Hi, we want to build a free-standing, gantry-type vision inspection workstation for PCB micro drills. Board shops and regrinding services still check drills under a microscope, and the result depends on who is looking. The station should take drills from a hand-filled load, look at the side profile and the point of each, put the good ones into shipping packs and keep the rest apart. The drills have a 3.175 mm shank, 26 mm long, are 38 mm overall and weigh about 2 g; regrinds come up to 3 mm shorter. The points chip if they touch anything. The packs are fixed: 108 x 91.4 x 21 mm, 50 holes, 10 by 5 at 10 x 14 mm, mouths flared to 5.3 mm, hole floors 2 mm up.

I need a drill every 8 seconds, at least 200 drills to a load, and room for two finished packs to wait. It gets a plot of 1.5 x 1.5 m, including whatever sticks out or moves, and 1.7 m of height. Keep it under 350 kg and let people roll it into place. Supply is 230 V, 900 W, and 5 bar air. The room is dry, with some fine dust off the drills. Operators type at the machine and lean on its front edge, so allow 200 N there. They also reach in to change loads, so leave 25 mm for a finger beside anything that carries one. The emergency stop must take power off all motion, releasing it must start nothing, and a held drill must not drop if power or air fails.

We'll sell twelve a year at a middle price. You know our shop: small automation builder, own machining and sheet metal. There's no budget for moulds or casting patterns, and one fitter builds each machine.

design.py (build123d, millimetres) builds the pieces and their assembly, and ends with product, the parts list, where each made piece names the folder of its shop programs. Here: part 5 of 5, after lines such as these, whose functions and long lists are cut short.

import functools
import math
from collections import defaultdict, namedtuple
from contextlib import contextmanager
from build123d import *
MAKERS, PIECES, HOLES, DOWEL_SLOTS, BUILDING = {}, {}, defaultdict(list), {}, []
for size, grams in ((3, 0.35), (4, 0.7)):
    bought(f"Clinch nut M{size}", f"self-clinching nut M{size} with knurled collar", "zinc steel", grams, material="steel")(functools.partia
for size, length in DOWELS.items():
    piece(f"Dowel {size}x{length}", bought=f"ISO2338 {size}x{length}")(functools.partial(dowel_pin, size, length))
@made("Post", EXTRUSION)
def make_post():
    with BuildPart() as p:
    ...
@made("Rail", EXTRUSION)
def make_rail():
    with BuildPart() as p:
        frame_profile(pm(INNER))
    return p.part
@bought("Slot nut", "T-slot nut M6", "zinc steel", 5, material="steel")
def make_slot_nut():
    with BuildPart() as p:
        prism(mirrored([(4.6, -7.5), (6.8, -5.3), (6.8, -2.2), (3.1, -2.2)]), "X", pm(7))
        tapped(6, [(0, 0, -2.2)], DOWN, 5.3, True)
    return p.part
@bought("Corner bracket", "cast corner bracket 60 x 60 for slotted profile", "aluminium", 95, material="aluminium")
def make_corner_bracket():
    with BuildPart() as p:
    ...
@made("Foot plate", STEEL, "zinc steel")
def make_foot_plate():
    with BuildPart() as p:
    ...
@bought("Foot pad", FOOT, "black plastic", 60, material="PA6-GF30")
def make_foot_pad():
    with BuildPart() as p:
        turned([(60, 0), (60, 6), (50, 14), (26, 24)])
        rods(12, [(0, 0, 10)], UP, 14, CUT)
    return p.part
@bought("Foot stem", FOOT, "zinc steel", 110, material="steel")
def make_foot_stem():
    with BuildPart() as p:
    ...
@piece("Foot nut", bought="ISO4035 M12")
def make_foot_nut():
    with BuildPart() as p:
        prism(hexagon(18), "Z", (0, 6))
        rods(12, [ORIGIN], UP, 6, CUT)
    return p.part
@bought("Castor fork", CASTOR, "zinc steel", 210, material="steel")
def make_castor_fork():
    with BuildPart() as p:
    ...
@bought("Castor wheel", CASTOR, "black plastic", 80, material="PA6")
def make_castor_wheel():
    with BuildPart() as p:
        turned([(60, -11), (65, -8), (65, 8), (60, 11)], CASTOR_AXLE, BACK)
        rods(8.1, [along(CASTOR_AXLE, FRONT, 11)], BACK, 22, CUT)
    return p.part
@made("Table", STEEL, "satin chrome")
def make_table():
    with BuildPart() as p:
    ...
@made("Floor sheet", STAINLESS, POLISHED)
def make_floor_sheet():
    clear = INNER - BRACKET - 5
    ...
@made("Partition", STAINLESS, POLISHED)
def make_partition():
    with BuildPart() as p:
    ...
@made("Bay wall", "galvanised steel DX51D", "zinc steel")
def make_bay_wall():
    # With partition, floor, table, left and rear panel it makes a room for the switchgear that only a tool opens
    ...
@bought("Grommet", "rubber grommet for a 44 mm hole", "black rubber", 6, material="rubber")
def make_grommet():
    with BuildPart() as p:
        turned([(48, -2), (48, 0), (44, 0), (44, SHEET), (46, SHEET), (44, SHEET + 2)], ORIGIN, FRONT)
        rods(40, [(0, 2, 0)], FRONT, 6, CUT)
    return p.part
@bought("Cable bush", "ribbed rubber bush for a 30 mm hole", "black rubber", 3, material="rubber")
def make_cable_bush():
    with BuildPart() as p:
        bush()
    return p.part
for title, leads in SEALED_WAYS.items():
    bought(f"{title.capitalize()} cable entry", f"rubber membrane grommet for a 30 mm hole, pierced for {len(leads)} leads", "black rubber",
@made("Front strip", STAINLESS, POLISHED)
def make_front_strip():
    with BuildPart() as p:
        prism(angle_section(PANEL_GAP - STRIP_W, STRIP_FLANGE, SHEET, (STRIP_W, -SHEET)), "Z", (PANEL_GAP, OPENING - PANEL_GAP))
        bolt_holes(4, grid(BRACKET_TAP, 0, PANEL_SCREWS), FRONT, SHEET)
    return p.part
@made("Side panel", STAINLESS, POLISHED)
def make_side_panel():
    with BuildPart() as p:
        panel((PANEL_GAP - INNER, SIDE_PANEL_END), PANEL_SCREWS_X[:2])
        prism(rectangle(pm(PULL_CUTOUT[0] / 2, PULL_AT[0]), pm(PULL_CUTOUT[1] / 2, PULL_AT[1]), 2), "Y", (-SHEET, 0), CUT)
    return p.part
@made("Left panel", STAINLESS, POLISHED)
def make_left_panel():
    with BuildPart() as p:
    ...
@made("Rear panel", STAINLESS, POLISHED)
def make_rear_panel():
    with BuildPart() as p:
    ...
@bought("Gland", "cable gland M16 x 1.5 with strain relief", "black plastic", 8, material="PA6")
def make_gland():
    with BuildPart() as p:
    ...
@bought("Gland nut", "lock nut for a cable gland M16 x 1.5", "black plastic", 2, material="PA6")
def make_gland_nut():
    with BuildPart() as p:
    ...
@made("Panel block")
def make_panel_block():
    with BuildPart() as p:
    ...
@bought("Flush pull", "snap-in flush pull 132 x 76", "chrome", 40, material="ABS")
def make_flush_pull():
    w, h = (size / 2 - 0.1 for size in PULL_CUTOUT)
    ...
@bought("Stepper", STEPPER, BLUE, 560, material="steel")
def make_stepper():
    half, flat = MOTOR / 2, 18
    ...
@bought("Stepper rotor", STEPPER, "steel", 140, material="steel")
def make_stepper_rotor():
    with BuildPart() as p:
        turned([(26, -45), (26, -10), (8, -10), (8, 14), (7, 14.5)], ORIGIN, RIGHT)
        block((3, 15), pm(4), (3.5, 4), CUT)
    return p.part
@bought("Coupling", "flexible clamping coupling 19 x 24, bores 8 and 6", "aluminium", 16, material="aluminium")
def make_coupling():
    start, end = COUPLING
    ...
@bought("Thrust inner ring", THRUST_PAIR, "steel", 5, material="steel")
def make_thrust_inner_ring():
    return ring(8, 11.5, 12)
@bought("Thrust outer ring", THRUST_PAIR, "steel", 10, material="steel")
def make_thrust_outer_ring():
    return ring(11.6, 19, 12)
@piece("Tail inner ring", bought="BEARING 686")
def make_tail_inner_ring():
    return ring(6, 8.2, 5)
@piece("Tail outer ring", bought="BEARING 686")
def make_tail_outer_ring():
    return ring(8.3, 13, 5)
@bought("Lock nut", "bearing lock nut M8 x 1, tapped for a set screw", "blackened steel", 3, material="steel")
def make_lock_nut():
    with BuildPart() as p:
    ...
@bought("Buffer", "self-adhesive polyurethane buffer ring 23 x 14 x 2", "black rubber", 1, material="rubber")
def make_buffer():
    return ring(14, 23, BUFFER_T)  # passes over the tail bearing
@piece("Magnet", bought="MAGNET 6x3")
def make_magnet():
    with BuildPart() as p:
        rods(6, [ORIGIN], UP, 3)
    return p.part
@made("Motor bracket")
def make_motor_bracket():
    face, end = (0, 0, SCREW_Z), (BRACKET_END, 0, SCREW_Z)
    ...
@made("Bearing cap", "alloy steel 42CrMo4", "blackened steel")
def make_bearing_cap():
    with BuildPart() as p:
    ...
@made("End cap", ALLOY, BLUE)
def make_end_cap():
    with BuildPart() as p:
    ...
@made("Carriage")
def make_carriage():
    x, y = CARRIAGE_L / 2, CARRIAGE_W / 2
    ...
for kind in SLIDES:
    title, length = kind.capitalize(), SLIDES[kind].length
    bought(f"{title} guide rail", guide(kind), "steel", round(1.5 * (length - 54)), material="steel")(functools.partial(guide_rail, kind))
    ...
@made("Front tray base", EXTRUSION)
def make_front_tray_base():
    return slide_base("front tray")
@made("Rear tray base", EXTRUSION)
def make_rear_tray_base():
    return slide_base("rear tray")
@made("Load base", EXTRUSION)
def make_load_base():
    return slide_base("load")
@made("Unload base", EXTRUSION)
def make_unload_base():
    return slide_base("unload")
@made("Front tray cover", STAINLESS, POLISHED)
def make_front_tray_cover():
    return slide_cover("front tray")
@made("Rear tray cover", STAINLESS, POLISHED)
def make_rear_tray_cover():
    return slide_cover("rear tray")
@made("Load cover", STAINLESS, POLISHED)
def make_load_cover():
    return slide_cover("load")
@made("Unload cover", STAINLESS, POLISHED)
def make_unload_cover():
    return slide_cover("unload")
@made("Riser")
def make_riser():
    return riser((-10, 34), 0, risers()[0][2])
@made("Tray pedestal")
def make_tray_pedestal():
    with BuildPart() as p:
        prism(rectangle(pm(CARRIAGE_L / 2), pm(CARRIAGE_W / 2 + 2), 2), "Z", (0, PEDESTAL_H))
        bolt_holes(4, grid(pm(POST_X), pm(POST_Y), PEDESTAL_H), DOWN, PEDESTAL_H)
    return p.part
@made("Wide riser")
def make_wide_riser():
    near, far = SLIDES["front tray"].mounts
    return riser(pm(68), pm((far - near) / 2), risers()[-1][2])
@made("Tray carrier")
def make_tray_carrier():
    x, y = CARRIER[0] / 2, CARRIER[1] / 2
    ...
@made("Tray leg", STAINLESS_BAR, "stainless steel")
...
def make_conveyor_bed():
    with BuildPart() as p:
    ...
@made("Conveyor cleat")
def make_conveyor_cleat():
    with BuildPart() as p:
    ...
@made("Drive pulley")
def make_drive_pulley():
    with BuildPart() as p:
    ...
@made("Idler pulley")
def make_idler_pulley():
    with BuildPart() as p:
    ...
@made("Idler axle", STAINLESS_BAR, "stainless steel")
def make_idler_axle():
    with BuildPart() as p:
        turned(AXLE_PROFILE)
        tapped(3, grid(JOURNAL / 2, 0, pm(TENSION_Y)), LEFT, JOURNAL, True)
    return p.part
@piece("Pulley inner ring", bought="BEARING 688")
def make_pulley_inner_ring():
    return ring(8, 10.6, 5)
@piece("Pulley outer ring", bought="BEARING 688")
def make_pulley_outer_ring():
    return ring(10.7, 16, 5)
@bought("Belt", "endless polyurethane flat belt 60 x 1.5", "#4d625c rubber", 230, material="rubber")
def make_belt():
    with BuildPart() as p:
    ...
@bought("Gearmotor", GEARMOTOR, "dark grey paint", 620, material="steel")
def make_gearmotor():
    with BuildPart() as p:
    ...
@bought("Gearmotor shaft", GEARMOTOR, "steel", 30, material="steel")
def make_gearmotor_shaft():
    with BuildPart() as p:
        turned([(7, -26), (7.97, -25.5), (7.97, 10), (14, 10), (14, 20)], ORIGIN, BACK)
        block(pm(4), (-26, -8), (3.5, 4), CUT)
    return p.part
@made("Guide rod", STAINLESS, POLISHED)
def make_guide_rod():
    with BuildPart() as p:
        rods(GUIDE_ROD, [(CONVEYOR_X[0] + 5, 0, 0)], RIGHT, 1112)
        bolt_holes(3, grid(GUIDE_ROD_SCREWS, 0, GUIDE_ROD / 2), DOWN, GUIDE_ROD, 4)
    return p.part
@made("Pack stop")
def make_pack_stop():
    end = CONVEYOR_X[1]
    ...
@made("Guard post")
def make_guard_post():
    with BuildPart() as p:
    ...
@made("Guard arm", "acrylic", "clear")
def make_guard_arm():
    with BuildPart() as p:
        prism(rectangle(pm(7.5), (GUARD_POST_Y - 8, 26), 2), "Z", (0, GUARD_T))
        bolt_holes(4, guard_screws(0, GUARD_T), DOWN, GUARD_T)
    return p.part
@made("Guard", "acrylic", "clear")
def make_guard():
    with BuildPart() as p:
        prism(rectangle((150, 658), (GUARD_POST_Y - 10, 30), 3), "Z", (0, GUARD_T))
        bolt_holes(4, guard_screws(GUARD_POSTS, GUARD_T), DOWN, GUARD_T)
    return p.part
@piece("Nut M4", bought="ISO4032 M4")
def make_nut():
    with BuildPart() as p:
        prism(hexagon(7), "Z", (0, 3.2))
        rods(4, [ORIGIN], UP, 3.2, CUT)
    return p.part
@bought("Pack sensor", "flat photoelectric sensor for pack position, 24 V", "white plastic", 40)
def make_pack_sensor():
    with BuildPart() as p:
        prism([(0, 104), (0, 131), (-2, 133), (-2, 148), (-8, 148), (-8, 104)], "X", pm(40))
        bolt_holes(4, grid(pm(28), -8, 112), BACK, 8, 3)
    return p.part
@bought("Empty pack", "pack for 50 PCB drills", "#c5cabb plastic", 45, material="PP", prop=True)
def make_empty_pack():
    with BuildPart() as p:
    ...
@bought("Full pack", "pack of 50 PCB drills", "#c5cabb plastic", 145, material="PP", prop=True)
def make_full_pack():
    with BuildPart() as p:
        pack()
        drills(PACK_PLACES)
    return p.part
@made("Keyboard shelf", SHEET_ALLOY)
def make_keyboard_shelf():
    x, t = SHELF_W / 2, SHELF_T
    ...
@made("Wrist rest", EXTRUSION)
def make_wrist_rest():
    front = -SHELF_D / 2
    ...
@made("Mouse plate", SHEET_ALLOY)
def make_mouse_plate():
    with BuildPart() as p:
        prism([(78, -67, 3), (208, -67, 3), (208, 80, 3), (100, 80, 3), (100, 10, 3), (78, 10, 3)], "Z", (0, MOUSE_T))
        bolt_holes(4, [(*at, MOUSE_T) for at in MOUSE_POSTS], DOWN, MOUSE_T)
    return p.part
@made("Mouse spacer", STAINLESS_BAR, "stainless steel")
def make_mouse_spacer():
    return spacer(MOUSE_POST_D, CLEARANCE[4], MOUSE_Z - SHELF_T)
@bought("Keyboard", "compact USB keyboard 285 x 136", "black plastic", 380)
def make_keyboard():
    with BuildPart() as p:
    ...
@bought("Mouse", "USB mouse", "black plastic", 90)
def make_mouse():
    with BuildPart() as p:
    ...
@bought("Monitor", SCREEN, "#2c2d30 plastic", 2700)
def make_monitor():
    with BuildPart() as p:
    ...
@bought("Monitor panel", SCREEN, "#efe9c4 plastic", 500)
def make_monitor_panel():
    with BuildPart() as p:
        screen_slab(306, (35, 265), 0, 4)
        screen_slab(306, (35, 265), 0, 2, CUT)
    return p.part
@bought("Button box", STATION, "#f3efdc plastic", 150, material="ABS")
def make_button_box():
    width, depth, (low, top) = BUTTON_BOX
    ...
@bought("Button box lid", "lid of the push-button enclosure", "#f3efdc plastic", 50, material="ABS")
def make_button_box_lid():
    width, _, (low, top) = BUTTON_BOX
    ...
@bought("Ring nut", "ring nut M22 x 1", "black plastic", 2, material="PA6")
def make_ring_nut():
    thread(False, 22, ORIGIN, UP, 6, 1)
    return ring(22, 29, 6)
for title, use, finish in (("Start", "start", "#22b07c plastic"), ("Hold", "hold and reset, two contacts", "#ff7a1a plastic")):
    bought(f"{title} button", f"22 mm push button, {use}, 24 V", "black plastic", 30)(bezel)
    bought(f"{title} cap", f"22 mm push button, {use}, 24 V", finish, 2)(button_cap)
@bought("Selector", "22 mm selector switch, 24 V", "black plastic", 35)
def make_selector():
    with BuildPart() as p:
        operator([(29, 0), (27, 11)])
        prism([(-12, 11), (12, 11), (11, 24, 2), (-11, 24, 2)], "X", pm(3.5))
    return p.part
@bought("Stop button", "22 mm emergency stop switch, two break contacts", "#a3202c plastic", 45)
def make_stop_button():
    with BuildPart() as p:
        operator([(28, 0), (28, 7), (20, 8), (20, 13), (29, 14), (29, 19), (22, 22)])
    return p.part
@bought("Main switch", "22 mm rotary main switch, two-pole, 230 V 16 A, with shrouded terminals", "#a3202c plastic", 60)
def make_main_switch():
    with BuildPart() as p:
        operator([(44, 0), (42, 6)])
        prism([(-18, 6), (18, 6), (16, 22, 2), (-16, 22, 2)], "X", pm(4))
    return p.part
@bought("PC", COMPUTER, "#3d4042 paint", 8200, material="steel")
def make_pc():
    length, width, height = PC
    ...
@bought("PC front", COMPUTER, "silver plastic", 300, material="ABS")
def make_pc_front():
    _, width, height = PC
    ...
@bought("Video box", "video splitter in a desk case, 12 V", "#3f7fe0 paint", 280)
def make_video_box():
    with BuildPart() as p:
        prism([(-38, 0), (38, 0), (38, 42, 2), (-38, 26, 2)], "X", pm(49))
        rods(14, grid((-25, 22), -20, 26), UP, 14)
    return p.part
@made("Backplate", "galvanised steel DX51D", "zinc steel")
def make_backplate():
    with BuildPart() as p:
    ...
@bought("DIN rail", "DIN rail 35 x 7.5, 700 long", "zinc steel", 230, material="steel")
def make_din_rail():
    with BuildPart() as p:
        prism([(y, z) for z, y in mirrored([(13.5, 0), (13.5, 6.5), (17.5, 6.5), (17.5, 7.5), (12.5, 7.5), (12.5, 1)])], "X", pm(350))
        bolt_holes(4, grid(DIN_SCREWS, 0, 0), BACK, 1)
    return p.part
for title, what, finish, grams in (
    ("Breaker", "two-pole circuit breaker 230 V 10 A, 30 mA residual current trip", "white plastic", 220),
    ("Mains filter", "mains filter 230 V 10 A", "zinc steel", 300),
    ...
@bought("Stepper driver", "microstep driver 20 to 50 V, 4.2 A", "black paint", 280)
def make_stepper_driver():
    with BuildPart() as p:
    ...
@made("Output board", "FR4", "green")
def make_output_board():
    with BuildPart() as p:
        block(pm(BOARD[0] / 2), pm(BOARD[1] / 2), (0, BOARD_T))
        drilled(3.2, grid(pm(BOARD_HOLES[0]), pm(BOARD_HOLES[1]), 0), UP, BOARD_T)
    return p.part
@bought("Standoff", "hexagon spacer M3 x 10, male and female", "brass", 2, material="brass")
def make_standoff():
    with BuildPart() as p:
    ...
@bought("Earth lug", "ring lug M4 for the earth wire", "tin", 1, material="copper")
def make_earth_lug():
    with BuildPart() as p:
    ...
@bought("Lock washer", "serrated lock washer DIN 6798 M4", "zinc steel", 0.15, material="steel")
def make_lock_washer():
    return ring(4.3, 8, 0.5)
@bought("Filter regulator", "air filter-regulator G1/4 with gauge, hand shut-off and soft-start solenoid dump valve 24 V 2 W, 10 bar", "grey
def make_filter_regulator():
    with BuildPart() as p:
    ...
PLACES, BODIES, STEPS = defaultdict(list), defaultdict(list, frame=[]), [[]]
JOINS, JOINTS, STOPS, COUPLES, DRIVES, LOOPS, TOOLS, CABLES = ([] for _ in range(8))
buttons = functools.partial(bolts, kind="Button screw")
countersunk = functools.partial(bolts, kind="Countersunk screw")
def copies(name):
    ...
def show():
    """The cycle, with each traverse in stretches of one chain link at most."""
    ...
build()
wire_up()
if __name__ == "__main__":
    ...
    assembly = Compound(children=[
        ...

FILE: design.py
        *copies("Safety relay"),  # Safety relay
        *copies("Contactor"),  # Contactor
        *copies("Mains filter"),  # Mains filter
        *copies("Breaker"),  # Breaker
        *copies("Stepper driver"),  # Stepper driver
        *copies("Standoff"),  # Standoff
        *copies("Output board"),  # Output board
        *copies("Table"),  # Table
        *copies("Cable bush"),  # Cable bush
        *copies("Gantry cable entry"),  # Gantry cable entry
        *copies("Valves cable entry"),  # Valves cable entry
        *copies("Conveyor cable entry"),  # Conveyor cable entry
        *copies("Dial cable entry"),  # Dial cable entry
        *copies("Column cable entry"),  # Column cable entry
        *copies("Rear cable entry"),  # Rear cable entry
        *copies("Lock washer"),  # Lock washer
        *copies("Earth lug"),  # Earth lug
        *copies("Front conveyor side"),  # Front conveyor side
        *copies("Conveyor block"),  # Conveyor block
        *copies("Conveyor bed"),  # Conveyor bed
        *copies("Conveyor tie"),  # Conveyor tie
        *copies("Pulley outer ring"),  # Pulley outer ring
        *copies("Pulley inner ring"),  # Pulley inner ring
        *copies("Drive pulley"),  # Drive pulley
        *copies("Idler pulley"),  # Idler pulley
        *copies("Idler axle"),  # Idler axle
        *copies("Belt"),  # Belt
        *copies("Rear conveyor side"),  # Rear conveyor side
        *copies("Gearmotor"),  # Gearmotor
        *copies("Gearmotor shaft"),  # Gearmotor shaft
        *copies("Guide rod"),  # Guide rod
        *copies("Pack stop"),  # Pack stop
        *copies("Conveyor cleat"),  # Conveyor cleat
        *copies("Pack sensor"),  # Pack sensor
        *copies("Guard post"),  # Guard post
        *copies("Full pack"),  # Full pack
        *copies("Empty pack"),  # Empty pack
        *copies("Guard"),  # Guard
        *copies("Guard arm"),  # Guard arm
        *copies("Nut M4"),  # Nut M4
        *copies("Riser"),  # Riser
        *copies("Wide riser"),  # Wide riser
        *copies("Rear tray base"),  # Rear tray base
        *copies("Dowel 3x8"),  # Dowel 3x8
        *copies("Rear tray guide rail"),  # Rear tray guide rail
        *copies("Rear tray guide block"),  # Rear tray guide block
        *copies("Motor bracket"),  # Motor bracket
        *copies("Thrust outer ring"),  # Thrust outer ring
        *copies("Thrust inner ring"),  # Thrust inner ring
        *copies("Bearing cap"),  # Bearing cap
        *copies("Buffer"),  # Buffer
        *copies("Carriage"),  # Carriage
        *copies("Magnet"),  # Magnet
        *copies("Rear tray ball screw"),  # Rear tray ball screw
        *copies("Rear tray ball nut"),  # Rear tray ball nut
        *copies("Lock nut"),  # Lock nut
        *copies("Coupling"),  # Coupling
        *copies("Stepper"),  # Stepper
        *copies("Stepper rotor"),  # Stepper rotor
        *copies("End cap"),  # End cap
        *copies("Tail outer ring"),  # Tail outer ring
        *copies("Tail inner ring"),  # Tail inner ring
        *copies("Rear tray cover"),  # Rear tray cover
        *copies("Rear tray switch rail"),  # Rear tray switch rail
        *copies("Tray pedestal"),  # Tray pedestal
        *copies("Tray carrier"),  # Tray carrier
        *copies("Tray floor"),  # Tray floor
        *copies("Tray leg"),  # Tray leg
        *copies("Tray spacer"),  # Tray spacer
        *copies("Tray deck"),  # Tray deck
        *copies("Sorted drills"),  # Sorted drills
        *copies("Dowel 6x20"),  # Dowel 6x20
        *copies("Gantry foot"),  # Gantry foot
        *copies("Dowel 4x16"),  # Dowel 4x16
        *copies("Gantry cheek"),  # Gantry cheek
        *copies("Gantry web"),  # Gantry web
        *copies("Valve manifold"),  # Valve manifold
        *copies("Gantry cap"),  # Gantry cap
        *copies("Tower lamp"),  # Tower lamp
        *copies("Green lens"),  # Green lens
        *copies("Amber lens"),  # Amber lens
        *copies("Red lens"),  # Red lens
        *copies("Beam"),  # Beam
        *copies("Hose shelf"),  # Hose shelf
        *copies("Dial stand"),  # Dial stand
        *copies("Reducer housing"),  # Reducer housing
        *copies("Reducer output"),  # Reducer output
        *copies("Reducer pinion"),  # Reducer pinion
        *copies("Dial hub"),  # Dial hub
        *copies("Dowel"),  # Dowel
        *copies("Dial plate"),  # Dial plate
        *copies("Holder"),  # Holder
        *copies("Holder insert"),  # Holder insert
        *copies("Drill"),  # Drill
        *copies("Steady foot"),  # Steady foot
        *copies("Steady block"),  # Steady block
        *copies("Steady plate"),  # Steady plate
        *copies("Dial sensor"),  # Dial sensor
        *copies("Hand stage base"),  # Hand stage base
        *copies("Hand stage slide"),  # Hand stage slide
        *copies("Camera foot"),  # Camera foot
        *copies("Camera upright"),  # Camera upright
        *copies("Camera plate"),  # Camera plate
        *copies("Profile camera"),  # Profile camera
        *copies("Lens saddle"),  # Lens saddle
        *copies("Profile lens"),  # Profile lens
        *copies("Backlight foot"),  # Backlight foot
        *copies("Backlight post"),  # Backlight post
        *copies("Backlight arm"),  # Backlight arm
        *copies("Backlight"),  # Backlight
        *copies("Backlight window"),  # Backlight window
        *copies("Light controller"),  # Light controller
        *copies("Tie mount"),  # Tie mount
        *copies("Front tray base"),  # Front tray base
        *copies("Front tray guide rail"),  # Front tray guide rail
        *copies("Front tray guide block"),  # Front tray guide block
        *copies("Front tray ball screw"),  # Front tray ball screw
        *copies("Front tray ball nut"),  # Front tray ball nut
        *copies("Front tray cover"),  # Front tray cover
        *copies("Front tray switch rail"),  # Front tray switch rail
        *copies("Incoming drills"),  # Incoming drills
        *copies("Load base"),  # Load base
        *copies("Load guide rail"),  # Load guide rail
        *copies("Load guide block"),  # Load guide block
        *copies("Load ball screw"),  # Load ball screw
        *copies("Load ball nut"),  # Load ball nut
        *copies("Load cover"),  # Load cover
        *copies("Load switch rail"),  # Load switch rail
        *copies("Head shim"),  # Head shim
        *copies("Head plate"),  # Head plate
        *copies("Lift cylinder"),  # Lift cylinder
        *copies("Lift rods"),  # Lift rods
        *copies("Gripper"),  # Gripper
        *copies("Gripper jaw"),  # Gripper jaw
        *copies("Gripper adapter"),  # Gripper adapter
        *copies("Finger"),  # Finger
        *copies("Load chain tray"),  # Load chain tray
        *copies("Chain bracket"),  # Chain bracket
        *copies("Chain fixed end"),  # Chain fixed end
        *copies("Chain moving end"),  # Chain moving end
        *copies("Chain link"),  # Chain link
        *copies("Unload base"),  # Unload base
        *copies("Unload guide rail"),  # Unload guide rail
        *copies("Unload guide block"),  # Unload guide block
        *copies("Unload ball screw"),  # Unload ball screw
        *copies("Unload ball nut"),  # Unload ball nut
        *copies("Unload cover"),  # Unload cover
        *copies("Unload switch rail"),  # Unload switch rail
        *copies("Unload chain tray"),  # Unload chain tray
        *copies("Lamp post"),  # Lamp post
        *copies("Drill sensor"),  # Drill sensor
        *copies("Lamp arm"),  # Lamp arm
        *copies("Ring light"),  # Ring light
        *copies("Column"),  # Column
        *copies("Focus table base"),  # Focus table base
        *copies("Focus table slide"),  # Focus table slide
        *copies("Focus slider"),  # Focus slider
        *copies("Focus switches"),  # Focus switches
        *copies("Focus motor"),  # Focus motor
        *copies("Focus screw"),  # Focus screw
        *copies("Focus nut"),  # Focus nut
        *copies("Focus shelf"),  # Focus shelf
        *copies("Lens arm"),  # Lens arm
        *copies("Column cap"),  # Column cap
        *copies("Column cover"),  # Column cover
        *copies("Cover tie"),  # Cover tie
        *copies("Point lens"),  # Point lens
        *copies("Point camera"),  # Point camera
        *copies("PC"),  # PC
        *copies("PC front"),  # PC front
        *copies("Video box"),  # Video box
        *copies("Front strip"),  # Front strip
        *copies("Side panel"),  # Side panel
        *copies("Flush pull"),  # Flush pull
        *copies("Rear panel"),  # Rear panel
        *copies("Gland"),  # Gland
        *copies("Gland nut"),  # Gland nut
        *copies("Main switch"),  # Main switch
        *copies("Ring nut"),  # Ring nut
        *copies("Left panel"),  # Left panel
        *copies("Keyboard shelf"),  # Keyboard shelf
        *copies("Wrist rest"),  # Wrist rest
        *copies("Keyboard"),  # Keyboard
        *copies("Mouse spacer"),  # Mouse spacer
        *copies("Mouse plate"),  # Mouse plate
        *copies("Mouse"),  # Mouse
        *copies("Monitor"),  # Monitor
        *copies("Monitor panel"),  # Monitor panel
        *copies("Button box"),  # Button box
        *copies("Start button"),  # Start button
        *copies("Start cap"),  # Start cap
        *copies("Hold button"),  # Hold button
        *copies("Hold cap"),  # Hold cap
        *copies("Selector"),  # Selector
        *copies("Stop button"),  # Stop button
        *copies("Button box lid"),  # Button box lid
        *copies("Button screw M4x6"),  # Button screw M4x6
        *copies("Cap screw M6x12"),  # Cap screw M6x12
        *copies("Countersunk screw M8x25"),  # Countersunk screw M8x25
        *copies("Button screw M6x12"),  # Button screw M6x12
        *copies("Button screw M6x10"),  # Button screw M6x10
        *copies("Button screw M4x8"),  # Button screw M4x8
        *copies("Cap screw M6x30"),  # Cap screw M6x30
        *copies("Button screw M3x6"),  # Button screw M3x6
        *copies("Cap screw M8x25"),  # Cap screw M8x25
        *copies("Cap screw M6x16"),  # Cap screw M6x16
        *copies("Button screw M6x16"),  # Button screw M6x16
        *copies("Button screw M4x16"),  # Button screw M4x16
        *copies("Cap screw M3x30"),  # Cap screw M3x30
        *copies("Cap screw M4x16"),  # Cap screw M4x16
        *copies("Set screw M4x8"),  # Set screw M4x8
        *copies("Cap screw M3x12"),  # Cap screw M3x12
        *copies("Cap screw M3x25"),  # Cap screw M3x25
        *copies("Button screw M4x12"),  # Button screw M4x12
        *copies("Button screw M5x16"),  # Button screw M5x16
        *copies("Cap screw M8x30"),  # Cap screw M8x30
        *copies("Cap screw M4x10"),  # Cap screw M4x10
        *copies("Countersunk screw M4x12"),  # Countersunk screw M4x12
        *copies("Countersunk screw M3x10"),  # Countersunk screw M3x10
        *copies("Cap screw M3x10"),  # Cap screw M3x10
        *copies("Cap screw M3x20"),  # Cap screw M3x20
        *copies("Set screw M2.5x3"),  # Set screw M2.5x3
        *copies("Cap screw M2.5x8"),  # Cap screw M2.5x8
        *copies("Cap screw M3x16"),  # Cap screw M3x16
        *copies("Cap screw M2.5x16"),  # Cap screw M2.5x16
        *copies("Cap screw M4x45"),  # Cap screw M4x45
        *copies("Cap screw M4x35"),  # Cap screw M4x35
        *copies("Cap screw M6x20"),  # Cap screw M6x20
        *copies("Cap screw M4x25"),  # Cap screw M4x25
        *copies("Button screw M4x10"),  # Button screw M4x10
        *copies("Cap screw M6x25"),  # Cap screw M6x25
        *copies("Set screw M3x3"),  # Set screw M3x3
        *copies("Cap screw M5x40"),  # Cap screw M5x40
        *copies("Cap screw M5x30"),  # Cap screw M5x30
        *copies("Cap screw M5x10"),  # Cap screw M5x10
        *copies("Cap screw M5x35"),  # Cap screw M5x35
        *copies("Cap screw M4x12"),  # Cap screw M4x12
        *copies("Cap screw M6x40"),  # Cap screw M6x40
        *copies("Cap screw M4x20"),  # Cap screw M4x20
        *copies("Cap screw M5x16"),  # Cap screw M5x16
        *copies("Button screw M3x12"),  # Button screw M3x12
        *copies("Cap screw M5x25"),  # Cap screw M5x25
        *copies("Cap screw M4x30"),  # Cap screw M4x30
        *copies("Button screw M3x8"),  # Button screw M3x8
        *copies("Cap screw M5x20"),  # Cap screw M5x20
        *copies("Button screw M4x35"),  # Button screw M4x35
        *copies("Button screw M4x20"),  # Button screw M4x20
    ])

    product = {
        "name": "Vision inspection gantry workstation for PCB micro drills",
        "yearly": 12,
        "pieces": PIECES,
        "bodies": BODIES,
        "joins": JOINS,
        "joints": JOINTS,
        "stops": STOPS,
        "couples": COUPLES,
        "drives": DRIVES,
        "tools": TOOLS,
        "loops": LOOPS,
        # Rails:  230 V 10 A   gland, Main switch, Breaker, Mains filter, Terminal row (earth to the six Earth lugs); on to PC, Monitor, Logic supply and Contactor
        #         48 V 7.5 A   Motor supply behind the Contactor; a fused 5 mm lead from the Terminal row to each Stepper driver
        #         24 V 5 A     Logic supply; fused leads to Safety relay, Motion terminal, Output board (J1, for the lamps) and Light controller
        #         12 V 1 A     the PC's capture card; to both cameras and the Video box, in their video cables
        #         air, 5 bar   gland, Filter regulator with its dump valve, 8 mm tube, Valve manifold; four 4 mm tubes through each drag chain to cylinder and gripper
        # Motors: Stepper driver 1 load traverse, 2 unload traverse, 4 dial, 5 rear tray, 6 front tray (2.8 A of their 4.2 A, leads of 6 and 8 mm), 3 focus and 7 conveyor (1.2 A, 5 mm);
        #         step and direction from the Motion terminal. No axis has a brake: the focus screw locks itself, and pilot check valves hold the lifts.
        #         The conveyor steps 0.04 mm of belt a full step, both ways, and counts a pack's columns from its leading edge at the Pack sensor.
        # Output board: J3 the eight valve coils (6 mm lead), fed from J5; J4 three lamps of the tower (5 mm), fed from J1
        # Inputs of the Motion terminal, a 2.5 or 3 mm lead each: plugs 1 to 4 the slides' switch rails, 5 and 6 the lifts' reed sensors (through the chains),
        #         7 Dial sensor, 8 Drill sensor, 9 Pack sensor, 10 Start button, 11 Hold button, 12 Selector, 13 the Gearmotor's encoder, 14 Focus switches;
        #         its stop input takes the Safety relay's signal contact, ends all step pulses and clears the valve outputs
        # Stop button: both its contacts to the Safety relay, which drops the Contactor (all seven motors), the Output board's J5 and the dump valve.
        #         The valves go to their middle, and the pilot check valves keep lifts and jaws where they are. The red lamp stays lit.
        # Reset: releasing the Stop button starts nothing. The Hold button's second contact, in series with the Contactor's mirror contact, resets the relay;
        #         the Start button then homes the axes.
        "cables": CABLES,
        "order": STEPS[0],
        "show": show(),
        "carries": [{"on": ["Tray carrier-1"], "newtons": 20}, {"on": ["Wrist rest-1"], "newtons": 200}],
        "spec": {"grams": 265000, "volts": 230, "watts": 900},
    }
